**Kick-off: companion microsatellite with release mount and display stand**

A crewed-flight office wants a small satellite that leaves its ship in orbit, photographs it, drifts away and comes back towards it. We build to order for single customers. This order is for one set a year: the satellite, the mount it rides on, and a stand for showing both to the public before flight.

**Fit.** The mount takes the ship's eight M6 bolts on a 340 mm circle. Satellite and mount together stay within 550 x 550 mm and 1 m above that face. The fuelled satellite weighs 45 kg at most.

**Launch.** 10 g along the axis and 0.04 g²/Hz of random vibration. The satellite's first natural frequency on its mount must be above 50 Hz.

**Release.** It leaves at 0.5 to 0.8 m/s, turning slower than 5°/s. One failed release circuit must not keep it aboard. While it is attached, it must not be able to thrust or transmit.

**Flight.** -20 to 50 °C. The supply is 28 V, with 30 W drawn for 15 minutes of each 90-minute orbit. Speed changes add up to at least 15 m/s. Pictures need a body turning slower than 0.2°/s, one view of at least 30° by 40°, and a close view no wider than 11°. The ground stations work at 2.2 GHz and must reach it in any attitude.

**Stand.** It can be fixed to a hall floor. Standing loose, it must not tip when someone pushes the top of the body with 100 N.

**Cost and shop.** Aim for 1.5 million euros of hardware, without launch and test campaign. We are a machine shop with a small clean room. We have no autoclave and no press tools, and two fitters put everything together with hand tools.

# The design

**What the launch asks for**

I start with the sideways load, because the brief gives only a spectrum. With a Q of 10 and a first mode no higher than 100 Hz, the 3-sigma answer is 3 x √(π/2 x 100 x 10 x 0.04) = 24 g. About three quarters of the mass moves in that mode, so I take 18 g on the whole satellite. At 39.8 kg that is 7.0 kN sideways, against 3.9 kN along the axis at 10 g. Sideways rocking therefore sizes the mount and the joint.

**From a 226 mm seat to a 340 mm bolt circle**

The satellite sits on a collar 226 mm across, and the ship's bolts lie on 340 mm. A straight tube at the collar's width would need a broad flange that bends, and would carry its greatest moment on its smallest radius. A cone that widens from 105 to 140 mm radius cuts the load per millimetre at the base by (105/140)², to 56 %. In 2 mm sheet the bending stress there is 3.5 kN m / (π x 139² x 2) = 29 MPa. I spin it in 5052 over a turned mandrel, which suits one piece and needs no press tool. Forty rivets join it to the flange. Its neck is bonded and screwed into the collar, and eight tensioned struts brace the collar to the flange. The most loaded of the ship's bolts sees 2 x 3.8 kN m / (8 x 0.17 m) + 0.5 kN = 6 kN.

**One bolt or four**

Four release bolts would hold the corners well, but they must let go together, and they need eight initiators for the same redundancy. One bolt on the axis needs two, costs less and cannot open unevenly. It has to keep the seat closed. Rocking lifts the edge as if by 2 x 7.0 kN x 217 / 109 = 28 kN. The axial load adds 3.9 kN and the springs 0.3 kN, so about 32 kN in all. I preload a countersunk M12 of class 10.9 to 40 kN, 57 % of the 70 kN that such a head must bear before it breaks. At the brief's 45 kg the lift would be 36.5 kN. That leaves only 9 %, on an assumed Q, which must be measured before the mass may grow so far.

That bolt must not bend the floor of the satellite. It pulls on a hub in the separation ring, which hangs from the ring's rim by a conical web, all turned from 7075. Below, two jaws of a bought pyrotechnic hold-down grip the bolt's head. Either initiator drives the locking sleeve with 20 kN, against about 6 kN of friction (40 kN x 0.15).

Two springs push the satellite off. Each gives 164 N falling to 18 N over 50 mm, which is 4.55 J, and √(2 x 9.1 / 39.8) = 0.68 m/s. They stand 65 mm either side of the axis. Five brass trim plates on the deck bring the centre of mass to within an estimated 1 mm of that axis. The offset gives 39.8 x 0.68 x 0.001 / 1.28 kg m² = 1.2°/s, and springs that differ by 5 % add about 2°/s.

**A light box that opens**

Three 6061 plates, joined by four angle posts, make the frame. The bottom plate and the deck are milled with 4 mm ribs on a 48 mm grid, and the units on them screw down at rib crossings. The bottom plate is 30 mm deep over its ribs, because it gathers the launch load into the ring.

For the walls, solid aluminium as stiff as a sandwich of 1 mm skins on a 9 mm core would be 8.4 mm thick. That is up to 4.6 kg a face and about 22 kg for five, which the mass limit rules out. Carbon panels are normally cured in an autoclave, which we lack. So I bond laser-cut 5052 skins to bought honeycomb, with inserts at the screws. The side and back walls come off singly from outside, which gives the fitters access.

**Coming back**

Nitrogen is the simple propellant. For 15 m/s at 45 kg it takes about 0.96 kg (at 700 m/s exhaust), and in 1.9 litres that means well over 440 bar. Ammonia stores as a liquid at about 20 bar at 50 °C, so I rate the line for 24 bar. Two titanium tanks of 0.95 litres hold 1.0 kg. Their wall sees 2.4 x 48 / 1.5 = 77 MPa. A pulse of 0.76 g at 0.7 N gives 920 m/s of exhaust, hence 920 x 1.0 / 39.8 = 23 m/s.

Only vapour may reach the throat. A heated mesh boils what liquid comes, and its 15 W allow one 1 s pulse a minute. Two solenoid valves in series shut the line. Each pulls with 15 N, 20 N at peak, against 2.4 MPa on a 2.5 mm seat, which is 12 N. All joints are welded, since fittings can leak.

**Holding still for a picture**

Steering by gas would take more nozzles and use propellant all the time. One momentum wheel and three magnetic rods do it with electricity. The brass flywheel has 7.0 x 10⁻⁴ kg m², so at 6,000 rpm it stores 0.44 N m s. Stopping 5°/s about the wheel's axis takes 0.11 N m s, or 6 s at the motor's 20 mN m. The motor drives directly, so there is no gear play. A matched pair of 626 bearings, preloaded with 60 N, carries the rotor.

The cameras look down through the bottom plate, towards the ship they have just left. A 10 mm and a 50 mm lens on an image of 8.3 x 6.3 mm see 45.1° by 35.0° and 9.5° by 7.2°.

**Power, radio and wiring**

Standing loads take 17 W. Cameras and rate sensor add 13 W for 15 minutes in 90, so the mean is 19 W. A side wall's six strings give 6 x 34 V x 0.2 A = 41 W face-on; over attitude and shadow I estimate 21 W. Seven 12 Ah cells hold 311 Wh. A heater warms the pack, and a switch stops charging below 5 °C.

One S-band antenna stands on top and one underneath, joined by a coupler, so that one is in view either way up. Radios, wheel motor, valves, hold-down and lenses are bought.

The loom is laid in the open frame and its plugs pass through windows in the deck. The 18 sockets on trays and panels each have one of 15 contacts blanked as a key, which stops most wrong matings, though some keys repeat. The repeats must go to plugs that can't reach each other's sockets, and the seven sockets on the wheel and the bought units still need keys. The two firing leads run inside the cone, each from its own connector through its own arming plug.

**Putting it together**

The mount is built first. The bottom plate is then fitted out, the loaded deck goes on four posts, and the top frame closes the box. Each panel is plugged in as it lies beside the body, then screwed on. The satellite is lowered by four M8 threads in the top frame. A long key up the cone tightens the release bolt until the hold-down's gauge reads 40 kN. After firing, the hold-down is replaced from below.

The stand is welded from laser-cut steel plates and sawn box section.

**Against the brief**

- Ship's bolts: met, eight M6 on 340 mm.
- Envelope: met, about 458 x 455 mm and 865 mm high over sensors, screw heads and antennas.
- Mass: budgeted at 39.8 kg. Parts, loom and propellant may add up to nearly 41 kg, still under 45; to be weighed.
- Launch loads: the seat stays closed by calculation; the structure is to be tested.
- First frequency: to be tested. I estimate 51 to 56 Hz, which is narrow. A finite-element model must confirm it before parts are cut, and the cone or the bottom plate be thickened if it falls short.
- Release speed: met by calculation, 0.68 m/s. Turning: about 3°/s, to be tested. The springs' 328 N cannot lift the satellite's 390 N on the ground, so the test must carry its weight.
- Failed release circuit: met if the ship feeds the two firing connectors separately, which the buyer has yet to confirm. Either initiator opens the lock alone. A fault in a shared connector or arming plug could keep the satellite aboard, so each initiator has a connector, a lead and an arming plug of its own.
- No thrust or radio while attached: met, only both separation switches free the valves and the S-band radios.
- Temperature: the tanks are rated above ammonia's pressure at 50 °C; the rest is to be tested.
- Power: the 28 V bus, which is unregulated and near 26 V on the battery, carries 30 W; I have still to ask the buyer whether that swing will do. The 2 W left over in the mean is thin: the cells' yield must be summed over the real orbit, then tested.
- Speed change: 23 m/s by calculation, to be tested. It comes slowly: 0.018 m/s a minute, so 15 m/s takes about 14 hours. The heater's 15 W then exceed the 4 W that the cells can spare, and the battery gives about 155 Wh, half its charge.
- Steadiness and radio link in any attitude: to be tested. The two antennas may cancel each other where their beams overlap, so their joint pattern must be calculated first.
- Views: met, 35.0° by 45.1° and 9.5° across.
- Stand: met. It has four anchor holes, and loose it tips at 660 N x 280 / 1135 = 163 N.
- Shop: no autoclave or press tool is needed, and screws, rivets and glue suit two fitters with hand tools. The titanium welds, by electron beam on the tanks and TIG on the line, don't, and must be ordered outside.
- Cost: not costed; quotes for the bought units are needed first. The single release bolt, bought units, plates milled from stock and flat bonded panels serve it.

design.py (build123d, millimetres) builds the pieces and their assembly, and ends with product, the parts list, where each made piece names the folder of its shop programs. Its other words: bodies: what moves as one, the first standing still; joins: how the copies of a body hold; joints: a tree, each at 0 in the pose drawn; stops: copies that meet at the end of a range; followers: pushed along until they touch; springs: their two ends; cables: drawn only; order: each copy with the way it comes from, and how far; show: about six seconds of the product at work; yearly: how many are made in a year; spec: the ratings, loads, sizes and flows of such a product; drives: what moves each axis. Part 1 of 5:

FILE: design.py
"""BX-1 companion microsatellite on its conical release mount and exhibit stand."""

import random
from collections import namedtuple
from math import atan2, copysign, cos, degrees, hypot, pi, radians, sin, sqrt, tan

from build123d import *


UP, DOWN = (0, 0, 1), (0, 0, -1)
RIGHT, LEFT = (1, 0, 0), (-1, 0, 0)
BACK, FRONT = (0, 1, 0), (0, -1, 0)
ON_FLOOR = (Align.CENTER, Align.CENTER, Align.MIN)
BOTH = (-1, 1)

PITCH = {2.5: 0.45, 3: 0.5, 4: 0.7, 5: 0.8, 6: 1, 8: 1.25, 10: 1, 12: 1}  # M10 and M12 are the fine threads of switches and connectors
CLEAR = {2.5: 2.9, 3: 3.4, 4: 4.5, 5: 5.5, 6: 6.6, 8: 8.4}
SUNK_HEAD = {2.5: 5.6, 3: 6.72, 4: 8.96, 12: 26.88}  # ISO 10642

# Stand: it tips at 160 N against the top of the body, a quarter of its weight, and can be screwed to the floor
STAND_H, STAND_T = 350, 8
STAND_FOOT_D, STAND_RING_D, STAND_BORE = 560, 380, 210
FLOOR_BOLT_D, FLOOR_BOLT_R = 11, 255  # for four M10 floor anchors
LEG, LEG_WALL, LEG_AT = 20, 2, 88
LEG_L = STAND_H - 2 * STAND_T

# Launch: 10 g along the axis, and 0.04 g2/Hz, which the stack's first sideways mode answers with 24 g at most (3 sigma, Q 10, 50 to 100 Hz).
# Three quarters of the mass move in that mode, which makes 18 g on the whole satellite.
FUELLED_KG, AXIAL_G, SIDEWAYS_G = 39.8, 10, 18

# Mount: heights from the underside of the base flange
MOUNT_H = 335
FLANGE_D, FLANGE_T = 390, 8
FLANGE_RING_R, FLANGE_RING_T, FLANGE_RING_H = 140, 10, 28
FLANGE_BORE_R, FLANGE_LIP_T, FLANGE_LIP_H = 128, 5, 49  # the ring goes on under the blanket as a lip
HOST_BOLT_R = 170
STRUTS = 8
STRUT_ANGLES = [360 / STRUTS * k for k in range(STRUTS)]
BETWEEN_ANGLES = [a + 180 / STRUTS for a in STRUT_ANGLES]
BASE_CONNECTOR_R, BASE_CONNECTOR_ANGLES, BASE_TAB_W = 92, [BETWEEN_ANGLES[k] for k in (2, 6, 1)], 40  # first firing line, umbilical, second firing line
COLLAR_R, COLLAR_BORE_R, COLLAR_Z, PARTING_Z = 113, 105, 252, 320
COLLAR_SCREW_Z = 280
COLLAR_RIB_R, COLLAR_RIB_T, COLLAR_MOUTH_R, COLLAR_LEAD = 96, 6, 104, 1.5
CONE_T, CONE_CORNER, CONE_HOLE_R = 2, 4, 88
CONE_PLAY = 0.15  # the cone is spun first; collar, spring deck and flange are finished to its measured diameters
CONE_NECK_Z, CONE_SKIRT_Z = 240, 53  # the neck is bonded into the collar, where the launch shears it with 1.7 MPa
RIVETS, RIVET_D, RIVET_HOLE, RIVET_GRIP, RIVET_Z = 40, 5, 5.1, 7.2, 39  # through skirt and lip, drilled together; 1.4 kN each, 140 MPa in the cone
RIVET_ANGLES = [360 / RIVETS * k for k in range(RIVETS)]
CONE_NECK_R = COLLAR_BORE_R - CONE_PLAY - CONE_T
CONE_SKIRT_R = FLANGE_RING_R - CONE_PLAY - CONE_T
SPRING_DECK_T, SPRING_DECK_SCREW, SPRING_DECK_CHAMFER, SPRING_DECK_NOTCH_D = 24, 9, 3, 18
SPRING_DECK_R = CONE_NECK_R - CONE_PLAY
SPRING_DECK_TOP = COLLAR_SCREW_Z + SPRING_DECK_SCREW
SPRING_DECK_Z = SPRING_DECK_TOP - SPRING_DECK_T
SPRING_DECK_WINDOW_D, SPRING_DECK_WINDOW_AT = 32, (46, 50)
ARMING_Z, ARMING_ANGLES = 304, (135, 45)  # one plug for each initiator

# Blanket: two halves, seamed behind the struts on x; height and inside radius of each row of creases, from the hem up to the cuff
BLANKET_T, CREASE, CREASES = 1, 1.4, 22
BLANKET_CUFF_R = COLLAR_BORE_R + 0.15
BLANKET_ROWS = [(33, 155), (48, 158), (64, 158), (80, 156), (96, 154), (112, 151), (128, 147), (144, 143), (160, 138),
                (176, 133), (192, 127), (208, 122), (223, 117), (237, 112), (242, BLANKET_CUFF_R), (251.5, BLANKET_CUFF_R)]

# Struts: each lug is turned upright and then clamped by its own nut. Each anchor slides in its foot: the stay screw draws it down
# until the strut pulls with 250 N (0.2 N m). The round anchor nut, which takes no spanner, is run down on the foot with the fingers,
# and the stay screw is then tightened against it to 2 N m: 2.5 kN, half its proof load, which leaves the strut's pull as it was set.
STRUT_D, TANG_T, TANG_L, TANG_END, PIN_D = 8, 3, 8, 4.5, 3
FORK_D, FORK_SLOT, FORK_END, FORK_ROOM = 10, 3.2, 5, 6.5
LUG_PIN_R, LUG_STUD_L = 122, 17
ANCHOR_R, ANCHOR_PIN_Z, ANCHOR_Z, ANCHOR_BASE_D, ANCHOR_TAPER_L, ANCHOR_STUD_D, ANCHOR_STUD_L = 175, 100, 70, 14, 20, 8, 17
LUG_PIN = LUG_PIN_R - COLLAR_R
ANCHOR_PIN = ANCHOR_PIN_Z - ANCHOR_Z
STRUT_SPAN = hypot(ANCHOR_R - LUG_PIN_R, COLLAR_SCREW_Z - ANCHOR_PIN_Z)
STRUT_LEAN = degrees(atan2(ANCHOR_R - LUG_PIN_R, COLLAR_SCREW_Z - ANCHOR_PIN_Z))
FOOT_DEPTH, FOOT_W, FOOT_H, FOOT_BASE_W, FOOT_EAR_T, FOOT_SCREW_Y = 22, 25, 53, 49, 5, 19.5
FOOT_WINDOW_W, FOOT_BRIDGE_T, FOOT_FILLET = 16, 14, 3.3
ANCHOR_NUT_D, ANCHOR_NUT_T = 14, 4
ANCHOR_SOCKET_L, STAY_THREAD_L, STAY_KEY_D = 10, 9.5, 8  # 2 of adjustment either way

# Release springs: 2.93 N/mm, 164 N falling to 18 N; two give 9.1 J, which is 0.675 m/s for 39.8 kg
STROKE, SPRING_X = 50, 65
SPRING_WIRE, SPRING_D, SPRING_COILS, SPRING_FREE, SPRING_FITTED = 2.8, 30, 9, 100, 44
CUP_BORE, CUP_D, CUP_FLOOR, CUP_FLANGE_D, CUP_FLANGE_T, CUP_SCREW_R = 34, 39, 3, 58, 4, 24
BUSH_D, BUSH_FLANGE_T, PLUNGER_D, PISTON_T, SPIGOT_D, SPIGOT_L = 18, 3, 14, 8, 23, 8
PISTON_DROP = BUSH_FLANGE_T + STROKE
CUP_DEPTH = PISTON_DROP + PISTON_T + SPRING_FITTED
PLUNGER_L = MOUNT_H - SPRING_DECK_Z + PISTON_DROP

# Hold-down: one M12 bolt of class 10.9 on the axis draws the ring onto the collar with 40 kN. It is tightened from below until the hold-down's
# strain gauge reads that, at about 90 N m on the jaws' dry film, and read again before flight. The launch lifts the ring with 32.5 kN: 28.2 from
# the sideways mode, 3.9 along the axis, 0.33 from the springs. Two jaws hold the bolt's head, and a sleeve keeps them shut. Either initiator drives
# the sleeve down with 20 kN, against 6 kN of friction; the bolt leaves with the satellite. The housing hangs under the spring deck, against which
# the bolt draws it; heights from its underside.
RELEASE_BOLT_D, RELEASE_BOLT_PITCH, RELEASE_BOLT_L = 12, 1.75, 55
JAW_Z, JAW_H, JAW_R, JAW_W, JAW_BORE, JAW_GAP, JAW_STROKE, LOCK_STROKE = 27, 14, 18, 28, 13, 0.5, 12.5, 14
HOUSING_D, HOUSING_H, HOUSING_BORE, HOUSING_PILOT_D, HOUSING_PILOT_L = 68, 49, 28.4, 36, 3
HOUSING_SCREW_R, HOUSING_LUG_W, HOUSING_LUG_T = 41, 12, 5
INITIATOR_D, INITIATOR_R, INITIATOR_Z, INITIATOR_ANGLES = 10, 46, 7, (ARMING_ANGLES[0] - 15, ARMING_ANGLES[1] + 15)
HOUSING_Z = SPRING_DECK_Z - HOUSING_H

# Seat: the clocking pin finds its slot 22 above the seat, from 3.5 aside, and only one way round; the ring's spigot centres the last 10
CLOCK_Y, CLOCK_D, CLOCK_LAND, CLOCK_REACH, CLOCK_TIP_D, CLOCK_SLOT_L = 76, 10, 3, 22, 3, 4
RING_H = MOUNT_H - PARTING_Z
RING_BORE_R, RING_SCREW_R, RING_SPIGOT_L, RING_LEAD, RING_PIN_D, RING_PIN_L, RING_PIN_IN = 94, 100, 10, 5, 4, 20, 8
RING_SCREW_SEAT = 10.5

# The bolt pulls on the ring's own hub, which hangs from it by a conical web, so the bottom plate is free of the preload. Depths below that plate.
HUB_D, HUB_TOP, HUB_END, HUB_FLAT_D = 26, 37, 58, 28
WEB_ROOT, WEB_EDGE, WEB_EDGE_T, WEB_FILLET, WEB_ROOM = 46, 12, 4, 6, 4  # what passes through the web has room all round

# Separation switches and umbilical
SWITCH_Y, SWITCH_TRAVEL, SWITCH_SPARE = 40, 3, 1  # pressed to within 1 of its end
STRIKER_D, STRIKER_SEAT, STRIKER_PLAY = 12, 3, 0.05
# Each half of the umbilical is clocked by its flange, which a peg lets on only one way round; the head's D-shaped nose keys the floating contacts.
UMBILICAL_Y, UMBILICAL_D, UMBILICAL_FLANGE, UMBILICAL_SCREW_X = -68, 14, (34, 20, 4), 13
UMBILICAL_PEG_AT, UMBILICAL_PEG_D, UMBILICAL_PEG_L = (10, 6.5), 3, 4
NOSE_D, NOSE_FLAT, NOSE_IN, NOSE_PLAY, CONTACT_D, CONTACT_R, CONTACT_OUT = 10, 1.5, 4, 0.3, 1, 2.4, 1
DECK_TO_BODY = MOUNT_H - SPRING_DECK_TOP
STRIKER_L = STRIKER_SEAT + DECK_TO_BODY - SWITCH_TRAVEL - SWITCH_SPARE

# Body: heights from its underside
BODY_W, BODY_D, BODY_H, BODY_CORNER = 450, 430, 450, 4
SKIN_T, CORE_T, PANEL_PLAY = 1, 9, 0.25
PANEL_T = CORE_T + 2 * SKIN_T
IN_X, IN_Y, IN_Z = BODY_W / 2 - PANEL_T, BODY_D / 2 - PANEL_T, BODY_H - PANEL_T
GRID, RIB, POCKET_CORNER = 48, 4, 8
BOTTOM_T, BOTTOM_H, BOTTOM_FLOOR = 16, 30, 2  # its ribs stand above its rim, carry the units, and take the launch from the walls to the ring
BOTTOM_POCKET_R, BOTTOM_POCKET_FLOOR, BOTTOM_SPINE = 88, 3, 42  # the spine, level with the rim, carries switches and umbilical
BOTTOM_BAND, BOTTOM_RIB_EDGE = 104, 5  # solid over the ring, and so far beyond the outermost grid lines
RIM_WALL, RIM_LAND, RIM_CORNER_POCKET = 3, 12, (46, 36)  # the rim is hollow between its screws, and in the two corners that carry nothing
DECK_Z, DECK_T, DECK_FLOOR, TOP_FRAME_T = 264, 12, 2, 12
DECK_TOP = DECK_Z + DECK_T
TOP_FRAME_Z = IN_Z - TOP_FRAME_T
PLATE_LEVELS = (BOTTOM_T / 2, DECK_Z + DECK_T / 2, TOP_FRAME_Z + TOP_FRAME_T / 2)
FRAME_RIB, FRAME_RIB_X, FRAME_RIM = 12, 3 * GRID, 18
POST_LEG, POST_T, POST_SCREW, POST_WALL_SCREW, POST_FRONT_SCREW = 40, 4, 30, 12, 33
POST_WALL_LEVELS, POST_FRONT_LEVELS = (140, 350), (122, 176, 378, 410)  # a driver reaches the front panel's screws over the units
WALL_SCREWS = (-3 * GRID, 0, 3 * GRID)
BOTTOM_WALL_SCREWS = [k * GRID for k in range(-3, 4)]  # one at each rib, where the walls hand the launch to the bottom plate
TOP_SCREWS = [(sx * x, sy * y) for x, y in ((204, 96), (96, 194)) for sx in BOTH for sy in BOTH]
INSERT_D, ANTENNA_INSERT_D, POTTING = 11, 18, 0.1
HOIST_AT, HOIST_INSERT_D = (155, 178), 20  # four M8 threads in the top frame for the lifting eyes of a sling
PORT_D, LEAD_BORE, LEAD_COLLAR_D, LEAD_COLLAR_T = 24, 3, 8, 1

# Solar cells, in strings of 5 x 3
CELL_W, CELL_H, CELL_GAP, CELL_T, TAB_W = 30.5, 39, 1.5, 0.5, 3
STRING_COLUMNS, STRING_ROWS, DROPPED_COLUMN, COLUMN_DROP = 5, 3, 1, 22
FRONT_STRING_X, FRONT_STRING_Z = 102, 367
ARRAY_X, WALL_STRING_Z, TOP_STRING_Y = 105, (78, 200, 350), (-60, 80)

# Sun sensors
SENSOR_W, SENSOR_CORNER, SENSOR_FLANGE_T, SENSOR_BOSS_D, SENSOR_H, SENSOR_SCREW = 47, 7, 3, 39, 14, 18
SENSOR_WINDOW_D, SENSOR_WINDOW_T, SENSOR_BEVEL = 28, 2, 2
# The detector is centred by its pocket, which is cut with the aperture in one set-up, and clocked by its tab; a pin clocks the housing on its panel.
SENSOR_CAVITY_H, SENSOR_APERTURE, DETECTOR_D, DETECTOR_H, DETECTOR_PLAY = 10, 3, 20, 7, 0.05
SENSOR_KEY_W, SENSOR_KEY_R, SENSOR_KEY_H, SENSOR_LEAD, DETECTOR_TAB_T = 4, 13.5, 6, 0.5, 2.5
SENSOR_PIN_Y, SENSOR_PIN_L = -15, 10
SENSOR_CAVITY_D = DETECTOR_D + DETECTOR_PLAY
FRONT_SENSOR_X, FRONT_SENSOR_Z = 81, 165
BACK_SENSOR_Z, TOP_SENSOR_Y = 350, 80

# Quadrifilar helix antennas: heights from the top of the foot. Each has a long and a short loop, a few per cent either side of resonance,
# which puts them in quadrature; both are fed at the top, across a slot a quarter wave long. Arms are (radius, rise).
Band = namedtuple("Band", "twist long short slot")
GPS = Band(180, (17.5, 51), (15.5, 47), 47.5)  # 1575 MHz, arms of half a wave
S_BAND = Band(270, (21, 56), (18, 52), 34)  # 2.2 GHz, arms of a whole wave; a quarter wave of 93 ohm line in the feed matches them
ANTENNA_X, ANTENNA_Y = 195, -190
ANTENNA_FOOT_D, ANTENNA_FOOT_T = 48, 3
SLEEVE_D, SLEEVE_H, MAST_D, MAST_H, MAST_BORE = 15, 13, 9, 75, 5
MAST_CAP_D, MAST_CAP_T, MAST_SLOT_W = 11, 2, 1.5
STEM_D, STEM_L, STEM_THREAD_L, STEM_BORE, STEM_BORE_L = 8, 34, 18, 4.5, 53
ARM_D, ARM_TOP, ARM_LEAD_ANGLE, ARM_ROOT_R = 1.5, 71, 6, 2.8
LONG_ARMS, SHORT_ARMS = (45, 225), (135, 315)  # where they meet the feed; this order about the slot beams outward, whatever the twist
FEED_D, FEED_COLLAR_L, SMA_D, SMA_L = 3.6, 6, 6.3, 10  # 0.141 inch semi-rigid coax; its SMA jack passes the antenna nut
COUPLER, COUPLER_Y, COUPLER_SCREW_Y, COUPLER_JACK_X = (36, 30, 12), -110, 9, 11

# Equipment: the pair of grid lines in x and in y that each unit is screwed to
LUG_T, LUG_EDGE = 4, 6
BATTERY_ON, POWER_ON, CAMERA_ON = ((-2, 2), (-4, -2)), ((-4, -2), (-1, 3)), ((-1, 1), (3, 4))
TRANSMITTER_ON, CAMERA_UNIT_ON = ((3, 4), (-3, 0)), ((2, 4), (1, 3))
COMPUTER_ON, TRANSPONDER_ON, RECEIVER_ON = ((-2, 2), (-4, -2)), ((-4, -2), (0, 3)), ((3, 4), (-3, -1))
GYRO_ON, GUSSETS_ON, DECK_ROD_ON = ((2, 4), (1, 3)), ((-1, 1), (3, 4)), ((3, 4), (-2, 2))
TRANSMITTER_H, CAMERA_UNIT_H, TRANSPONDER_H, RECEIVER_H, GYRO_H = 80, 80, 90, 70, 75
MAGNETOMETER_Y, MAGNETOMETER_SPAN, MAGNETOMETER_W, MAGNETOMETER_H = 120, 96, 38, 30
UNIT_SOCKET_Z, UNIT_SOCKET_STEP, SMA_H = 32, 26, 9
DECK_WINDOWS = [(-3.5, -1.5), (-2.5, -1.5), (2.5, -1.5), (3.5, 0.5)]

# Trim plates bring the centre of mass midway between the plungers, so that the satellite leaves without tumbling
TRIM_AT, TRIM_PLATES, TRIM_L, TRIM_W, TRIM_T, TRIM_SCREW_X = (-158, 178), 5, 70, 40, 6, 10

# D-sub connectors, shell size E (IEC 60807-3)
DSUB_W, DSUB_H, DSUB_SCREW_X, DSUB_FLANGE_T = 31, 12.5, 12.5, 1
DSUB_SHELL, DSUB_REAR, DSUB_CUTOUT = (16.4, 8, 6), (18.6, 10.4, 8), (19.4, 11.4, 2.2)
JACK_POST_H, JACK_POST_STUD, PLUG_EAR_T, PLUG_L = 5, 5, 2, 26
PLUG_EAR_Z = DSUB_FLANGE_T + JACK_POST_H
ANGLE_LEG, ANGLE_T, ANGLE_L, ANGLE_SOCKET = 25, 4, 36, 15  # the bracket of a panel's own socket

# Battery
BATTERY_CELLS, PRISM_T, PRISM_W, PRISM_H = 7, 22, 80, 95
TERMINAL_Y, TERMINAL_D, TERMINAL_H, LINK_T, LINK_W = 22, 11, 4, 1, 13
END_PLATE_T, END_PLATE_WEB, TIE_Y, TIE_LEVELS, TIE_L = 8, 3, 46, (30, 80), 180
PACK_L, END_PLATE_H = BATTERY_CELLS * PRISM_T, PRISM_H + 0.5
# A phenolic cover shuts each link and lug in a room of its own before the pack leaves the bench; the leads are sealed in it with silicone.
GUARD_W, GUARD_T, GUARD_ROOF, GUARD_WALL, GUARD_BARRIER, GUARD_CORNER, GUARD_LEAD_W, GUARD_TAP_D = 84, 11.5, 2, 3, 5, 5, 4, 1.5
FOOT_SLOT_L = 3  # takes up the scatter of seven cells' thickness
SPACER_D, SPACER_T = 12, 4  # the pack stands clear of the outer wall
BATTERY_HEATER, BATTERY_HEATER_Z = (148, 0.4, 20), 16
PROTECTOR, BATTERY_PLUG_AT, RECEPTACLE_H = (70, 8, 44), (-168, 168), 18

# Electronics trays and boards
TRAY_L, TRAY_W = 4 * GRID + 2 * LUG_EDGE, 2 * GRID + 2 * LUG_EDGE
TRAY_H, TRAY_WALL, TRAY_FLOOR, TRAY_SEAT, TRAY_CORNER, LID_T = 32, 4, 3, 8, 4.5, 3
TRAY_SOCKETS_X, TRAY_SOCKET_Z, HEADER_Y = (-54, 0, 54), 22, 28
BOARD_L, BOARD_W, BOARD_T, BOARD_CORNER = 174, 96, 1.6, 3
BOARD_SCREWS = [(x, sy * 43) for x in (-74, -27, 27, 74) for sy in BOTH if abs(x) > 50 or x * sy > 0]

# Cameras
CAMERA_X, CAMERA_PORT_D, BRACKET_L, BRACKET_W, BRACKET_H, BARREL_D = GRID / 2, 38, 87, 50, 24, 35
HEAD_SCREW, HEAD_FLANGE, HEAD_BODY = (15, 19), (44, 46, 4), (40, 30, 32)
C_MOUNT_D, C_MOUNT_L, C_MOUNT_PITCH = 25.4, 4, 25.4 / 32  # C-mount, 1-32 UN
LENS_D, LENS_L, FILTER_D, FILTER_L, FILTER_PITCH = 33, 50, 30.5, 4, 0.5  # M30.5 x 0.5 filter thread
HOOD_NECK_D, HOOD_NECK_L, HOOD_D, HOOD_L, HOOD_BORE, HOOD_WALL = 34, 6, 46, 18, 27, 1.5

# Momentum wheel: z along its axis from the cover's mounting face
WHEEL_Z = 350
WHEEL_BORE, WHEEL_D, WHEEL_FLANGE_D, WHEEL_FLANGE_T, WHEEL_SCREW_R, WHEEL_MOUNT_R = 103, 109, 128, 7, 58.5, 45
WHEEL_PILOT_D, WHEEL_PILOT_L, COVER_FLOOR, COVER_L, COVER_POCKET_D, COVER_POCKET_R = 30, 2, 10.5, 32, 30, 34
FRAME_FLANGE_T, FRAME_SPIGOT_L, SEAL_D, SEAL_GROOVE_D, SEAL_GROOVE_W = 4, 5, 1.5, 100.6, 2
FRAME_WINDOW_D, FRAME_WINDOW_R, FRAME_HUB_D, FRAME_HUB_Z, FRAME_LIP_D = 22, 35, 27, 15, 16.5
CASE_Z, CASE_L, CASE_FLOOR = COVER_L + FRAME_FLANGE_T, 50, 8
FLYWHEEL_GAP, FLYWHEEL_WEB, FLYWHEEL_RIM_L, FLYWHEEL_RIM_T, FLYWHEEL_HUB_D, FLYWHEEL_HUB_Z = 0.5, 2.5, 15, 6.5, 18, 3
FLYWHEEL_Z = COVER_FLOOR + FLYWHEEL_GAP
SET_SCREW_Z, SHAFT_FLAT = 7, 0.6
BEARING_BORE, BEARING_D, BEARING_W, BEARING_Z = 6, 19, 6, (16.5, 37)  # 626, on an h6 shaft in an H7 bore
RETAINER_Z = BEARING_Z[1] + BEARING_W
RETAINER_D, RETAINER_T, RETAINER_SCREW_R = 35, 3, 13.5
RETAINER_SEAT_Z = RETAINER_Z - 0.4  # the retainer bears on the outer rings, clear of the frame
STATOR_D, STATOR_BORE, STATOR_Z, STATOR_L = 38, 16, 47, 11
# The bearings are a matched pair, back to back, with 60 N of preload between two spacers of one length. The rotor nut clamps the inner rings solid
# against the shaft's collar, so the rotor has no end float; the launch puts 310 N on one bearing at most, two thirds of what it bears along its axis.
INNER_SPACER_BORE, ROTOR_SPACER_L, SHAFT_STEP_GAP = 6.1, 3, 0.5
ROTOR_D, ROTOR_BORE, ROTOR_Z, SHAFT_COLLAR_D, SHAFT_END = 15, 5, RETAINER_Z + ROTOR_SPACER_L, 9, 64
SHAFT_STEP_Z = ROTOR_Z - SHAFT_STEP_GAP
MOTOR_END = STATOR_Z + STATOR_L
WHEEL_BOARD_D, WHEEL_BOARD_BORE, WHEEL_BOARD_R, PILLAR_D, PILLAR_L = 98, 14, 43, 6, 19
WHEEL_BOARD_Z = CASE_Z + FRAME_SPIGOT_L + PILLAR_L
WHEEL_HEADER_X, MOTOR_LEAD_X = 30, -15  # the motor's lead and its plug come up through the board's slot
WHEEL_PLATE_T, WHEEL_PLATE_H, GUSSET_T, GUSSET_H, GUSSET_L, GUSSET_NOSE = 10, 134, 10, 124, 66, 10
GUSSET_LEVELS = (22, 114)
WHEEL_Y = GUSSETS_ON[1][0] * GRID - GUSSET_NOSE - WHEEL_PLATE_T

# Saddles and torque rods; the caps' screws are tightened to 1 N m
SEAT_D, SADDLE_T, SADDLE_W, SADDLE_GAP, CAP_R, CAP_EAR = 20, 12, GRID + 10, 0.4, 19, 10.4
ROD_AXIS, ROD_SPAN, CORE_D, WINDING_D, ROD_END_L, ROD_CHEEK_D = 16, 4 * GRID, 8, 18, 20, 24
WINDING_L, CORE_L = ROD_SPAN - ROD_END_L, ROD_SPAN + ROD_END_L
X_ROD_Z, Z_ROD_X, Z_ROD_Z = 228, -142, 140

# Propulsion: two tanks of 0.95 litres and one line along x through the centre of mass; 0.7 N from ammonia at 20 C, in pulses of up to 1 s a minute.
# What liquid leaves the tanks boils in the vaporiser's mesh at 50 C: a pulse of 0.76 g takes 0.9 kJ, cools it by 11 K, and 15 W put that back.
# Its plenum holds only vapour, and the latch valve relieves it into the tanks.
THRUST_Z, PROPULSION_T = 202, 8
PROPULSION_Z = DECK_Z - PROPULSION_T
LINE_AXIS = PROPULSION_Z - THRUST_Z
TANK_Y, TANK_R, TANK_WALL, TANK_STRAIGHT, TANK_SUMP_D = 88, 48, 1.5, 33.5, 21
TANK_SADDLE_X, TANK_BOSS_L, TANK_STUB_D, TANK_STUB_L, TANK_LAP = 96, 104, 12, 112, 3
PIPE_D, PIPE_BORE, PIPE_BEND, PIPE_SOCKET_D, PIPE_SOCKET_L = 6, 4, 18, 6.1, 6
MANIFOLD_X, MANIFOLD_W, STUB_L = 150, 26, 16
FILTER_BODY_L, VALVE_L, VALVE_D, VALVE_SEAT_Z, VALVE_NECK_Z, VALVE_LIFT, POPPET_L = 36, 70, 30, 56, 16, 0.6, 20
FILTER_X = MANIFOLD_X - MANIFOLD_W / 2 + PIPE_SOCKET_L
LATCH_X = FILTER_X - 2 * STUB_L - FILTER_BODY_L + PIPE_SOCKET_L
THRUSTER_X, VALVE_SADDLE_X = -120, 196
VAPORISER_D, VAPORISER_END_T, VAPORISER_SPIGOT_L, MESH_D, MESH_L, PLENUM_D = 28, 4, 3, 25, 50, 22
MESH_SQUEEZE = 0.08  # on the diameter; the plug lies between the cap and the shoulder of the plenum
VAPORISER_X = LATCH_X - VALVE_L + PIPE_SOCKET_L
VAPORISER_L = VAPORISER_X - THRUSTER_X + PIPE_SOCKET_L
VAPORISER_HEATER_L, VAPORISER_HEATER_ANGLE = 80, 170
NOZZLE_X = THRUSTER_X - VALVE_L + PIPE_SOCKET_L
NOZZLE_L, NOZZLE_D, NOZZLE_THROAT, NOZZLE_EXIT = BODY_W / 2 + 1 + NOZZLE_X, 12, 0.8, 7
LINE_SADDLES = [(sx * TANK_SADDLE_X, sy * TANK_Y) for sx in BOTH for sy in BOTH]
LINE_SADDLES += [(FILTER_X - STUB_L - FILTER_BODY_L / 2, 0), (LATCH_X - VALVE_NECK_Z, 0), (THRUSTER_X - VALVE_NECK_Z, 0)]
PROPULSION_SCREWS = [(sx * i * GRID, j * GRID) for i, j in ((2, -1), (1, 0), (1, 2)) for sx in BOTH]
HEATER_X, HEATER_L, HEATER_ANGLE, HEATER_T = -18, 24, 100, 0.4


# ---------------------------------------------------------------- features

Holes = namedtuple("Holes", "name kind d depth spots through")
Arc = namedtuple("Arc", "r z radius")


def polar(r, angle):
    return r * cos(radians(angle)), r * sin(radians(angle))


def circle_of(r, count, first=0):
    return [polar(r, first + 360 / count * k) for k in range(count)]


def corners(x, y):
    return [(sx * x, sy * y) for sx in BOTH for sy in BOTH]


def nodes(on):
    """The four crossings of ribs under a unit."""
    return [(i * GRID, j * GRID) for i in on[0] for j in on[1]]


def middle(on):
    return sum(on[0]) * GRID / 2, sum(on[1]) * GRID / 2


def spans(on):
    return (on[0][1] - on[0][0]) * GRID, (on[1][1] - on[1][0]) * GRID


def from_top(points, z):
    return [((x, y, z), DOWN) for x, y in points]


def from_below(points, z=0):
    return [((x, y, z), UP) for x, y in points]


def inward(r, z, angles):
    return [((*polar(r, a), z), (*polar(-1, a), 0)) for a in angles]


def drilled(name, d, depth, spots, through=True):
    return Holes(name, "drill", d, depth, spots, through)


def tapped(name, d, depth, spots, through=False):
    return Holes(name, "tap", d, depth, spots, through)


def reamed(name, d, depth, spots):
    return Holes(name, "ream", d, depth, spots, True)


def counterbored(name, d, depth, spots):
    return Holes(name, "flat", d, depth, spots, False)


def countersunk(name, size, depth, spots):
    return Holes(name, "sink", size, depth, spots, True)


def tap_drill(d):
    return round(d - PITCH[d] + 0.001, 2 if d < 3 else 1)


def pilot_depth(holes):
    return holes.depth + 2 * PITCH[holes.d]


def drill_point(d):
    return d / 2 / tan(radians(59))


def chamfered(profile):
    """A closed profile of (r, z), (r, z, chamfer) and Arc corners, as a list of Arc; radius 0 is a straight line."""
    out = []
    for k, p in enumerate(profile):
        if isinstance(p, Arc):
            out.append(p)
        elif len(p) == 2:
            out.append(Arc(*p, 0))
        else:
            for q in (profile[k - 1], profile[(k + 1) % len(profile)]):
                share = p[2] / hypot(q[0] - p[0], q[1] - p[1])
                out.append(Arc(p[0] + (q[0] - p[0]) * share, p[1] + (q[1] - p[1]) * share, 0))
    return out


def section(profile):
    """The sketch of a turned piece's half section."""
    points = chamfered(profile)
    with BuildSketch(Plane.XZ) as half:
        with BuildLine():
            for a, b in zip(points[-1:] + points, points):
                if b.radius:
                    RadiusArc(a[:2], b[:2], b.radius)
                else:
                    Line(a[:2], b[:2])
        make_face()
    return half.sketch


def sleeve(bore, d, length, edge=0.3):
    return [(bore / 2, 0), (d / 2, 0, edge), (d / 2, length, edge), (bore / 2, length)]


def outline(points):
    """A flat polygon of (x, y) and (x, y, fillet radius) corners."""
    with BuildSketch() as flat:
        with BuildLine():
            Polyline(*[p[:2] for p in points], close=True)
        make_face()
        for radius in {p[2] for p in points if len(p) > 2}:
            chosen = [p for p in points if p[2:] == (radius,)]
            fillet([v for v in flat.vertices() if any(hypot(v.X - p[0], v.Y - p[1]) < 1e-4 for p in chosen)], radius)
    return flat.sketch


def mirrored(half):
    """The right half of an outline, completed about x = 0."""
    return half + [(-p[0], *p[1:]) for p in reversed(half)]


def quartered(quarter):
    """An outline's first quadrant, counter-clockwise, completed about both axes."""
    upper = mirrored(quarter)
    return upper + [(p[0], -p[1], *p[2:]) for p in reversed(upper)]


def hole_shapes(table):
    """What the drills, taps and reamers of a hole table take out."""
    shapes = []
    for holes in table:
        r, deep = holes.d / 2, holes.depth + 0.5 * holes.through
        if holes.kind == "sink":
            r, head = CLEAR[holes.d] / 2, SUNK_HEAD[holes.d] / 2
            wall = [(head, -1), (head, 0), (r, head - r), (r, deep), (0, deep)]
        elif holes.through or holes.kind == "flat":
            wall = [(r, -1), (r, deep), (0, deep)]
        elif holes.kind == "tap":
            core, end = tap_drill(holes.d), pilot_depth(holes)
            wall = [(r, -1), (r, deep), (core / 2, deep), (core / 2, end), (0, end + drill_point(core))]
        else:
            wall = [(r, -1), (r, deep), (0, deep + drill_point(holes.d))]
        cutter = Solid.revolve(Face(Wire.make_polygon([(0, 0, -1)] + [(x, 0, z) for x, z in wall])), 360, Axis.Z)
        shapes.append([Plane(at, z_dir=way).location * cutter for at, way in holes.spots])
    return shapes


def drill_holes(table):
    for cutters in hole_shapes(table):
        add(cutters, mode=Mode.SUBTRACT)


def turned(profile, table=()):
    """A turned piece with its drilled holes."""
    with BuildPart() as piece:
        revolve(section(profile), Axis.Z)
        drill_holes(table)
    return piece.part


# ---------------------------------------------------------------- stand

HOST_BOLTS = [polar(HOST_BOLT_R, a) for a in BETWEEN_ANGLES]  # 8 x M6 on a 340 circle
STAND_RING_HOLES = [tapped("host bolts", 6, STAND_T, from_top(HOST_BOLTS, STAND_T), True)]


def stand_plate(d, table=(), anchors=()):
    with BuildPart() as plate:
        with BuildSketch():
            Circle(d / 2)
            Circle(STAND_BORE / 2, mode=Mode.SUBTRACT)
            with Locations(*corners(LEG_AT, LEG_AT)):
                Circle(4, mode=Mode.SUBTRACT)  # vents of the welded legs
            for place in anchors:
                with Locations(place):
                    Circle(FLOOR_BOLT_D / 2, mode=Mode.SUBTRACT)
        extrude(amount=STAND_T)
        drill_holes(table)
    return plate.part


def make_stand_foot():
    return stand_plate(STAND_FOOT_D, anchors=circle_of(FLOOR_BOLT_R, 4, 45))


def make_stand_ring():
    return stand_plate(STAND_RING_D, STAND_RING_HOLES)


def make_stand_leg():
    with BuildPart() as leg:
        with BuildSketch():
            RectangleRounded(LEG, LEG, 2 * LEG_WALL)
            RectangleRounded(LEG - 2 * LEG_WALL, LEG - 2 * LEG_WALL, LEG_WALL, mode=Mode.SUBTRACT)
        extrude(amount=LEG_L)
    return leg.part


# ---------------------------------------------------------------- mount

FOOT_PLACES = [Rot(0, 0, a) * Pos(ANCHOR_R, 0, FLANGE_T) for a in STRUT_ANGLES]
FOOT_SCREWS = [tuple((at * Pos(0, s * FOOT_SCREW_Y)).position)[:2] for at in FOOT_PLACES for s in BOTH]
BASE_CONNECTORS = [polar(BASE_CONNECTOR_R, a) for a in BASE_CONNECTOR_ANGLES]
BASE_FLANGE_HOLES = [
    drilled("host bolts", CLEAR[6], FLANGE_T, from_below(HOST_BOLTS)),
    tapped("strut feet", 4, FLANGE_T, from_below(FOOT_SCREWS), True),
    drilled("key to the stay screws", STAY_KEY_D, FLANGE_T, from_below(circle_of(ANCHOR_R, STRUTS))),
    tapped("connectors", 12, FLANGE_T, from_below(BASE_CONNECTORS), True),
    drilled("rivets", RIVET_HOLE, FLANGE_LIP_T, inward(FLANGE_RING_R + FLANGE_LIP_T, RIVET_Z, RIVET_ANGLES))]


def make_base_flange():
    with BuildPart() as flange:
        with BuildSketch() as plan:
            Circle(FLANGE_D / 2)
            Circle(FLANGE_BORE_R, mode=Mode.SUBTRACT)
            for angle in BASE_CONNECTOR_ANGLES:
                with PolarLocations(BASE_CONNECTOR_R + BASE_TAB_W / 2, 1, angle):
                    SlotCenterToCenter(BASE_TAB_W, BASE_TAB_W)
            fillet([v for v in plan.vertices() if abs(hypot(v.X, v.Y) - FLANGE_BORE_R) < 0.01 and abs(v.Y) > BASE_TAB_W], 10)
        extrude(amount=FLANGE_T)
        with BuildSketch(Plane.XY.offset(FLANGE_T)):
            Circle(FLANGE_RING_R + FLANGE_RING_T)
            Circle(FLANGE_RING_R, mode=Mode.SUBTRACT)
        extrude(amount=FLANGE_RING_H - FLANGE_T)
        chamfer(flange.edges().group_by(Axis.Z)[-1].sort_by(SortBy.RADIUS)[-1], 1)
        with BuildSketch(Plane.XY.offset(FLANGE_RING_H)):
            Circle(FLANGE_RING_R + FLANGE_LIP_T)
            Circle(FLANGE_RING_R, mode=Mode.SUBTRACT)
        extrude(amount=FLANGE_LIP_H - FLANGE_RING_H)
        chamfer(flange.edges().group_by(Axis.Z)[-1], 1)
        drill_holes(BASE_FLANGE_HOLES)
    return flange.part


# The cone is drawn as it is spun: small end down, z = 0 on the inside of its lip.
CONE_L = SPRING_DECK_TOP - FLANGE_T
CONE_MANDREL = [(CONE_NECK_R, 0), (CONE_NECK_R, SPRING_DECK_TOP - CONE_NECK_Z), (CONE_SKIRT_R, SPRING_DECK_TOP - CONE_SKIRT_Z), (CONE_SKIRT_R, CONE_L)]
CONE_HOLES = [
    drilled("collar screws", CLEAR[5], CONE_T, inward(CONE_NECK_R + CONE_T, SPRING_DECK_SCREW, STRUT_ANGLES + BETWEEN_ANGLES)),
    drilled("rivets", RIVET_HOLE, CONE_T, inward(CONE_SKIRT_R + CONE_T, SPRING_DECK_TOP - RIVET_Z, RIVET_ANGLES))]


def make_cone():
    lip, neck, skirt, rim = CONE_MANDREL
    knee = CONE_T * tan(atan2(skirt[0] - neck[0], skirt[1] - neck[1]) / 2)
    inside = [(CONE_HOLE_R, 0), (*lip, CONE_CORNER), neck, skirt, rim]
    outside = [(CONE_HOLE_R, -CONE_T), (lip[0] + CONE_T, -CONE_T, CONE_CORNER + CONE_T), (neck[0] + CONE_T, neck[1] - knee),
               (skirt[0] + CONE_T, skirt[1] - knee), (rim[0] + CONE_T, rim[1])]
    with BuildPart() as cone:
        revolve(Plane.XZ * outline(outside + inside[::-1]), Axis.Z)
        drill_holes(CONE_HOLES)
    return cone.part


def blanket_rows(out=0):
    """Corners of one half's crinkled foil, row by row from seam to seam; the cuff and the seams are smooth."""
    chance, rows = random.Random(7), []
    for k, (z, r) in enumerate(BLANKET_ROWS):
        wander = 0 if k == 0 or k > len(BLANKET_ROWS) - 4 else 4
        loose = [0 < n < CREASES and r != BLANKET_CUFF_R for n in range(CREASES + 1)]
        rows.append([(*polar(r + out + free * chance.uniform(-CREASE, CREASE), 180 / CREASES * (n + free * ((-1) ** k / 4 + chance.uniform(-0.25, 0.25)))),
                      z + free * chance.uniform(-wander, wander)) for n, free in enumerate(loose)])
    return rows


def facets(rows, first=0):
    """Triangles between staggered rows."""
    pairs = [(a, b) if (k + first) % 2 == 0 else (b, a) for k, (a, b) in enumerate(zip(rows, rows[1:]))]
    return [Face(Wire.make_polygon(three)) for ahead, behind in pairs for n in range(len(ahead) - 1)
            for three in ((ahead[n], behind[n + 1], behind[n]), (ahead[n], ahead[n + 1], behind[n + 1]))]


def make_blanket():
    inside, outside = blanket_rows(), blanket_rows(BLANKET_T)
    hems = [outside[k] + inside[k][::-1] for k in (0, -1)]
    seams = [[row[n] for row in outside + inside[::-1]] for n in (0, -1)]
    with BuildPart() as blanket:
        add(Solid(Shell(facets(inside) + facets(outside) + [Face(Wire.make_polygon(edge)) for edge in hems + seams])), clean=False)
    return blanket.part


COLLAR_RIB_Z = SPRING_DECK_TOP + CONE_T
COLLAR = [(COLLAR_BORE_R, COLLAR_Z, 1), (COLLAR_R, COLLAR_Z, 0.5), (COLLAR_R, PARTING_Z, 0.5), (COLLAR_MOUTH_R, PARTING_Z, COLLAR_LEAD),
          (COLLAR_MOUTH_R, COLLAR_RIB_Z + COLLAR_RIB_T), (COLLAR_RIB_R, COLLAR_RIB_Z + COLLAR_RIB_T), (COLLAR_RIB_R, COLLAR_RIB_Z), (COLLAR_BORE_R, COLLAR_RIB_Z)]
COLLAR_HOLES = [
    drilled("screws and lugs", CLEAR[5], COLLAR_R - COLLAR_BORE_R, inward(COLLAR_R, COLLAR_SCREW_Z, STRUT_ANGLES + BETWEEN_ANGLES)),
    tapped("arming plugs", 12, COLLAR_R - COLLAR_MOUTH_R, inward(COLLAR_R, ARMING_Z, ARMING_ANGLES), True)]


def make_collar():
    return turned(COLLAR, COLLAR_HOLES)


CUP_SCREWS = circle_of(CUP_SCREW_R, 4, 45)
HOUSING_SCREWS = circle_of(HOUSING_SCREW_R, 4, 45)
SWITCH_PLACES = [(0, s * SWITCH_Y) for s in BOTH]
DECK_POSTS = SWITCH_PLACES + [(0, CLOCK_Y)]
PLUNGER_PLACES = [(s * SPRING_X, 0) for s in BOTH]
UMBILICAL_SCREWS = [(s * UMBILICAL_SCREW_X, 0) for s in BOTH]


def umbilical_holes(thick):
    """The seat of one half of the umbilical, on top of a plate."""
    spots = lambda points: from_top([(x, UMBILICAL_Y + y) for x, y in points], thick)
    return [drilled("umbilical", UMBILICAL_D, thick, from_below([(0, UMBILICAL_Y)])), tapped("umbilical flange", 3, 7, spots(UMBILICAL_SCREWS)),
            drilled("umbilical peg", UMBILICAL_PEG_D + 0.1, UMBILICAL_PEG_L + 1, spots([UMBILICAL_PEG_AT]), False)]


SPRING_DECK_HOLES = [
    reamed("bushes", BUSH_D, SPRING_DECK_T, from_below(PLUNGER_PLACES)),
    tapped("spring cups", 4, 10, from_below([(u + x, v + y) for u, v in PLUNGER_PLACES for x, y in CUP_SCREWS])),
    tapped("housing", 5, 12.5, from_below(HOUSING_SCREWS)),
    drilled("strikers and pin", CLEAR[5], SPRING_DECK_T, from_below(DECK_POSTS)),
    counterbored("seats of strikers and pin", STRIKER_D, STRIKER_SEAT, from_top(DECK_POSTS, SPRING_DECK_T)),
    *umbilical_holes(SPRING_DECK_T),
    drilled("room for the lug nuts", SPRING_DECK_NOTCH_D, SPRING_DECK_T, from_below(circle_of(SPRING_DECK_R, STRUTS))),
    tapped("collar screws", 5, 12, inward(SPRING_DECK_R, SPRING_DECK_T - SPRING_DECK_SCREW, BETWEEN_ANGLES))]


def make_spring_deck():
    """The release bolt draws it up against the cone's lip and the collar's rib."""
    with BuildPart() as deck:
        with BuildSketch():
            Circle(SPRING_DECK_R)
            Circle(HOUSING_PILOT_D / 2, mode=Mode.SUBTRACT)
            with Locations(*corners(*SPRING_DECK_WINDOW_AT)):
                Circle(SPRING_DECK_WINDOW_D / 2, mode=Mode.SUBTRACT)
        extrude(amount=SPRING_DECK_T)
        chamfer(deck.faces().sort_by(Axis.Z)[-1].outer_wire().edges(), SPRING_DECK_CHAMFER)
        drill_holes(SPRING_DECK_HOLES)
    return deck.part


def fork_holes(pin_z):
    return [drilled("spring pin", PIN_D, FORK_D, [((0, -FORK_D / 2, pin_z), BACK)])]


def fork(profile, pin_z, table=()):
    """A threaded stud with a slot for a strut's tang."""
    with BuildPart() as stud:
        revolve(section(profile), Axis.Z)
        with Locations((0, 0, pin_z - FORK_ROOM)):
            Box(2 * FORK_D, FORK_SLOT, FORK_ROOM + FORK_END, align=ON_FLOOR, mode=Mode.SUBTRACT)
        drill_holes([*fork_holes(pin_z), *table])
    return stud.part


STRUT_LUG = [(0, -LUG_STUD_L), (2.5, -LUG_STUD_L, 0.6), (2.5, 0), (FORK_D / 2, 0), (FORK_D / 2, LUG_PIN + FORK_END, 1), (0, LUG_PIN + FORK_END)]
STRUT_ANCHOR = [(0, -ANCHOR_STUD_L), (ANCHOR_STUD_D / 2, -ANCHOR_STUD_L, 0.8), (ANCHOR_STUD_D / 2, 0), (ANCHOR_BASE_D / 2, 0, 0.5), (ANCHOR_BASE_D / 2, 5),
                (FORK_D / 2, ANCHOR_TAPER_L), (FORK_D / 2, ANCHOR_PIN + FORK_END, 1), (0, ANCHOR_PIN + FORK_END)]
STAY_THREAD = tapped("stay screw", 4, STAY_THREAD_L, from_below([(0, 0)], -ANCHOR_STUD_L))


def make_strut_lug():
    return fork(STRUT_LUG, LUG_PIN)


def make_strut_anchor():
    return fork(STRUT_ANCHOR, ANCHOR_PIN, [STAY_THREAD])


ANCHOR_NUT = sleeve(ANCHOR_STUD_D, ANCHOR_NUT_D, ANCHOR_NUT_T)


def make_anchor_nut():
    """Its rim is knurled."""
    return turned(ANCHOR_NUT)


STRUT_HOLES = [drilled("pins", PIN_D + 0.1, TANG_T, [((0, -TANG_T / 2, z), BACK) for z in (0, STRUT_SPAN)])]


def make_strut():
    with BuildPart() as strut:
        with Locations((0, 0, -TANG_END)):
            Cylinder(STRUT_D / 2, STRUT_SPAN + 2 * TANG_END, align=ON_FLOOR)
        with Locations(*[(0, s * (TANG_T + STRUT_D) / 2, z) for s in BOTH for z in (0, STRUT_SPAN)]):
            Box(2 * STRUT_D, STRUT_D, 2 * TANG_L, mode=Mode.SUBTRACT)
        drill_holes(STRUT_HOLES)
    return strut.part


STRUT_FOOT_HOLES = [
    drilled("flange screws", CLEAR[4], FOOT_EAR_T, from_below([(0, s * FOOT_SCREW_Y) for s in BOTH])),
    drilled("key", STAY_KEY_D, FOOT_EAR_T, from_below([(0, 0)])),
    drilled("anchor", ANCHOR_STUD_D + 0.1, ANCHOR_SOCKET_L, from_top([(0, 0)], FOOT_H), False),
    drilled("stay screw", CLEAR[4], FOOT_BRIDGE_T, from_top([(0, 0)], FOOT_H))]


def make_strut_foot():
    front = outline(mirrored([(FOOT_BASE_W / 2, 0), (FOOT_BASE_W / 2, FOOT_EAR_T, 1), (FOOT_W / 2, FOOT_EAR_T, FOOT_FILLET), (FOOT_W / 2, FOOT_H, 3)]))
    window = outline(mirrored([(FOOT_WINDOW_W / 2, FOOT_EAR_T, FOOT_FILLET), (FOOT_WINDOW_W / 2, FOOT_H - FOOT_BRIDGE_T, FOOT_FILLET)]))
    with BuildPart() as foot:
        extrude(Plane.YZ * front, FOOT_DEPTH / 2, both=True)
        extrude(Plane.YZ * window, FOOT_DEPTH / 2, both=True, mode=Mode.SUBTRACT)
        drill_holes(STRUT_FOOT_HOLES)
    return foot.part

# ---------------------------------------------------------------- release

SPRING_CUP = [(3, -CUP_DEPTH - CUP_FLOOR), (CUP_D / 2, -CUP_DEPTH - CUP_FLOOR, 1), (CUP_D / 2, -CUP_FLANGE_T), (CUP_FLANGE_D / 2, -CUP_FLANGE_T, 0.5),
              (CUP_FLANGE_D / 2, 0, 0.5), (CUP_BORE / 2, 0, 0.5), (CUP_BORE / 2, -CUP_DEPTH), (3, -CUP_DEPTH)]
SPRING_CUP_HOLES = [drilled("flange", CLEAR[4], CUP_FLANGE_T, from_top(CUP_SCREWS, 0))]
PLUNGER = [(0, -PISTON_T - SPIGOT_L), (SPIGOT_D / 2, -PISTON_T - SPIGOT_L, 1.5), (SPIGOT_D / 2, -PISTON_T), (CUP_BORE / 2 - 0.1, -PISTON_T, 0.5),
           (CUP_BORE / 2 - 0.1, 0, 0.5), (PLUNGER_D / 2 - 0.07, 0), (PLUNGER_D / 2 - 0.07, PLUNGER_L, 1), (0, PLUNGER_L)]
PLUNGER_BUSH = [(PLUNGER_D / 2, -BUSH_FLANGE_T, 0.5), (CUP_BORE / 2 - 0.05, -BUSH_FLANGE_T, 0.5), (CUP_BORE / 2 - 0.05, 0), (BUSH_D / 2 + 0.025, 0),
                (BUSH_D / 2 + 0.025, SPRING_DECK_T, 0.5), (PLUNGER_D / 2, SPRING_DECK_T)]


def make_spring_cup():
    return turned(SPRING_CUP, SPRING_CUP_HOLES)


def make_plunger():
    return turned(PLUNGER)


def make_plunger_bush():
    return turned(PLUNGER_BUSH)


def tube(bore, d, length):
    with BuildPart() as piece:
        Cylinder(d / 2, length, align=ON_FLOOR)
        Hole(bore / 2)
    return piece.part


def make_release_spring():
    return tube(SPRING_D - 2 * SPRING_WIRE, SPRING_D, SPRING_FITTED)


STRIKER_R = STRIKER_D / 2 - STRIKER_PLAY
DECK_POST_THREAD = tapped("deck screw", 5, 13, from_below([(0, 0)]))
SWITCH_STRIKER = [(0, 0), (STRIKER_R, 0, 0.5), (STRIKER_R, STRIKER_L, 1), (0, STRIKER_L)]
CLOCK_Z = STRIKER_SEAT + DECK_TO_BODY
CLOCKING_PIN = [(0, 0), (STRIKER_R, 0, 0.5), (STRIKER_R, CLOCK_Z - 1, 0.3), (CLOCK_D / 2 - 0.1, CLOCK_Z - 1), (CLOCK_D / 2 - 0.1, CLOCK_Z + CLOCK_LAND),
                (CLOCK_TIP_D / 2, CLOCK_Z + CLOCK_REACH, 0.5), (0, CLOCK_Z + CLOCK_REACH)]


def make_switch_striker():
    return turned(SWITCH_STRIKER, [DECK_POST_THREAD])


def make_clocking_pin():
    return turned(CLOCKING_PIN, [DECK_POST_THREAD])


RING_SCREWS = [polar(RING_SCREW_R, a) for a in BETWEEN_ANGLES]
RING_PINS = circle_of(RING_SCREW_R, 2)
SPIGOT_END = -RING_H - RING_SPIGOT_L
WEB_SLOPE = degrees(atan2(WEB_ROOT - WEB_EDGE, RING_BORE_R - HUB_D / 2))
WEB_KNEE = WEB_FILLET * tan(radians(45 + WEB_SLOPE / 2))
WEB_TANGENT = (RING_BORE_R - polar(WEB_KNEE, WEB_SLOPE)[0], -WEB_EDGE - polar(WEB_KNEE, WEB_SLOPE)[1])
RING_HUB = [(HUB_FLAT_D / 2, -HUB_TOP), (RELEASE_BOLT_D / 2, -HUB_TOP), (RELEASE_BOLT_D / 2, -HUB_END), (HUB_D / 2, -HUB_END, 2), (HUB_D / 2, -WEB_ROOT)]
RING_RECESS = [WEB_TANGENT, Arc(RING_BORE_R, -WEB_EDGE - WEB_KNEE, WEB_FILLET), (RING_BORE_R, SPIGOT_END)]
RING_RIM = [(COLLAR_MOUTH_R - RING_LEAD, SPIGOT_END), (COLLAR_MOUTH_R - 0.1, -RING_H - 3), (COLLAR_MOUTH_R - 0.1, -RING_H), (COLLAR_R, -RING_H, 0.5),
            (COLLAR_R, 0, 0.5), (RING_BORE_R, 0, 0.5), (RING_BORE_R, WEB_EDGE_T - WEB_EDGE)]
WEB_WINDOWS = [(place, d + 2 * WEB_ROOM) for places, d in ((PLUNGER_PLACES, PLUNGER_D), (DECK_POSTS, STRIKER_D), ([(0, UMBILICAL_Y)], UMBILICAL_D)) for place in places]
SEPARATION_RING_HOLES = [
    tapped("plate screws", 6, 12, from_top(RING_SCREWS, 0)),
    drilled("locating pins", RING_PIN_D, RING_PIN_IN + 2, from_top(RING_PINS, 0), False)]


def make_separation_ring():
    with BuildPart() as ring:
        revolve(section(RING_HUB + RING_RECESS + RING_RIM), Axis.Z)
        for place, d in WEB_WINDOWS:
            with Locations(place):
                Hole(d / 2)
        drill_holes(SEPARATION_RING_HOLES)
    return ring.part


# ---------------------------------------------------------------- frame

POST_PLACES = [Pos(sx * IN_X, sy * IN_Y) * Rot(0, 0, a) for sx, sy, a in ((-1, -1, 0), (1, -1, 90), (1, 1, 180), (-1, 1, 270))]
CELLS = [(i + 0.5, j + 0.5) for i in range(-4, 4) for j in range(-4, 4) if min(abs(i + 0.5), abs(j + 0.5)) < 3]
CAMERAS = [(middle(CAMERA_ON)[0] + s * CAMERA_X, middle(CAMERA_ON)[1]) for s in BOTH]


def plate_outline():
    """Bottom plate, deck and top frame fill the walls, with a rebate for each corner post."""
    x, y, run = IN_X - POST_T, IN_Y - POST_T, POST_LEG + 4
    return outline(quartered([(IN_X, IN_Y - run - 10), (x, IN_Y - run, 10), (x, y, 4), (IN_X - run, y, 10), (IN_X - run - 10, IN_Y)]))


def edge_holes(z, row=WALL_SCREWS):
    walls = [((s * IN_X, v, z), (-s, 0, 0)) for s in BOTH for v in row] + [((u, IN_Y, z), FRONT) for u in row]
    posts = [((sx * (IN_X - POST_T), sy * (IN_Y - POST_SCREW), z), (-sx, 0, 0)) for sx, sy in corners(1, 1)]
    posts += [((sx * (IN_X - POST_SCREW), sy * (IN_Y - POST_T), z), (0, -sy, 0)) for sx, sy in corners(1, 1)]
    return [tapped("wall screws", 4, 10.5, walls), tapped("post screws", 4, 9.5, posts)]


def cell_pockets(cells):
    with BuildSketch() as pockets:
        with Locations(*[(i * GRID, j * GRID) for i, j in cells]):
            RectangleRounded(GRID - RIB, GRID - RIB, POCKET_CORNER)
    return pockets.sketch


RIBS_LONG, RIBS_SHORT = [n * GRID + BOTTOM_RIB_EDGE for n in (4, 3)]
BOTTOM_PLATE_HOLES = [
    drilled("ring", CLEAR[6], BOTTOM_H, from_below(RING_SCREWS)),
    drilled("ring pins", RING_PIN_D, BOTTOM_H, from_below(RING_PINS)),
    tapped("separation switches", 10, BOTTOM_T, from_below(SWITCH_PLACES), True),
    tapped("battery plug", 12, BOTTOM_T, from_below([BATTERY_PLUG_AT]), True),
    *umbilical_holes(BOTTOM_T),
    drilled("antenna", CLEAR[8], BOTTOM_T, from_below([(ANTENNA_X, ANTENNA_Y)])),
    counterbored("screw heads", 11, RING_SCREW_SEAT, from_top(RING_SCREWS, BOTTOM_H)),
    tapped("equipment", 4, 10, from_top([p for on in (BATTERY_ON, POWER_ON, CAMERA_ON, TRANSMITTER_ON, CAMERA_UNIT_ON) for p in nodes(on)], BOTTOM_H)),
    *edge_holes(BOTTOM_T / 2, BOTTOM_WALL_SCREWS)]


def bottom_pockets():
    """Whole cells, the cells that the band over the ring cuts short, and the hollows of the rim."""
    cell, short, hollow = GRID - RIB, 3 * GRID - RIB / 2 - BOTTOM_BAND, IN_X - RIM_WALL - RIBS_LONG
    with BuildSketch() as pockets:
        add(cell_pockets([(i, j) for i, j in CELLS if abs(i) + abs(j) > 3]))
        with PolarLocations(0, 4):
            with Locations(*[(BOTTOM_BAND + short / 2, s * GRID / 2) for s in BOTH]):
                RectangleRounded(short, cell, POCKET_CORNER)
            with Locations((1.5 * GRID + cell / 4,) * 2):
                RectangleRounded(cell / 2, cell / 2, POCKET_CORNER)
        with GridLocations(2 * RIBS_LONG + hollow, GRID, 2, len(BOTTOM_WALL_SCREWS) - 1):
            SlotOverall(GRID - RIM_LAND, hollow, rotation=90)
        with Locations(*[tuple(s * (RIBS_SHORT + size / 2) for size in RIM_CORNER_POCKET) for s in BOTH]):
            RectangleRounded(*RIM_CORNER_POCKET, POCKET_CORNER)
    return pockets.sketch


def make_bottom_plate():
    with BuildPart() as plate:
        extrude(plate_outline(), BOTTOM_T)
        with BuildSketch():
            add(outline(quartered([(RIBS_LONG, RIBS_SHORT, BOTTOM_RIB_EDGE), (RIBS_SHORT, RIBS_SHORT, POCKET_CORNER), (RIBS_SHORT, RIBS_LONG, BOTTOM_RIB_EDGE)])))
            Circle(BOTTOM_POCKET_R, mode=Mode.SUBTRACT)
        extrude(amount=BOTTOM_H)
        extrude(Pos(0, 0, BOTTOM_FLOOR) * bottom_pockets(), BOTTOM_H, mode=Mode.SUBTRACT)
        with BuildSketch(Plane.XY.offset(BOTTOM_POCKET_FLOOR)) as halves:
            Circle(BOTTOM_POCKET_R)
            Rectangle(BOTTOM_SPINE, 2 * BOTTOM_POCKET_R, mode=Mode.SUBTRACT)
            fillet([v for v in halves.vertices() if abs(v.Y) > 1], POCKET_CORNER)
        extrude(amount=BOTTOM_T, mode=Mode.SUBTRACT)
        with BuildSketch():
            with Locations((0, CLOCK_Y)):
                SlotCenterToCenter(CLOCK_SLOT_L, CLOCK_D, rotation=90)
            with Locations(*CAMERAS):
                Circle(CAMERA_PORT_D / 2)
        extrude(amount=BOTTOM_T, mode=Mode.SUBTRACT)
        drill_holes(BOTTOM_PLATE_HOLES)
    return plate.part


VALVE_SADDLE_SCREWS = [(VALVE_SADDLE_X, s * GRID / 2) for s in BOTH]
TRIM_SCREWS = [(TRIM_AT[0] + s * TRIM_SCREW_X, TRIM_AT[1]) for s in BOTH]
DECK_HOLES = [
    tapped("equipment", 4, DECK_T, from_top([p for on in (COMPUTER_ON, TRANSPONDER_ON, RECEIVER_ON, GYRO_ON, DECK_ROD_ON) for p in nodes(on)], DECK_T), True),
    tapped("trim plates", 5, DECK_T, from_top(TRIM_SCREWS, DECK_T), True),
    drilled("gussets and propulsion", CLEAR[4], DECK_T, from_top(nodes(GUSSETS_ON) + PROPULSION_SCREWS + VALVE_SADDLE_SCREWS, DECK_T)),
    *edge_holes(DECK_T / 2)]
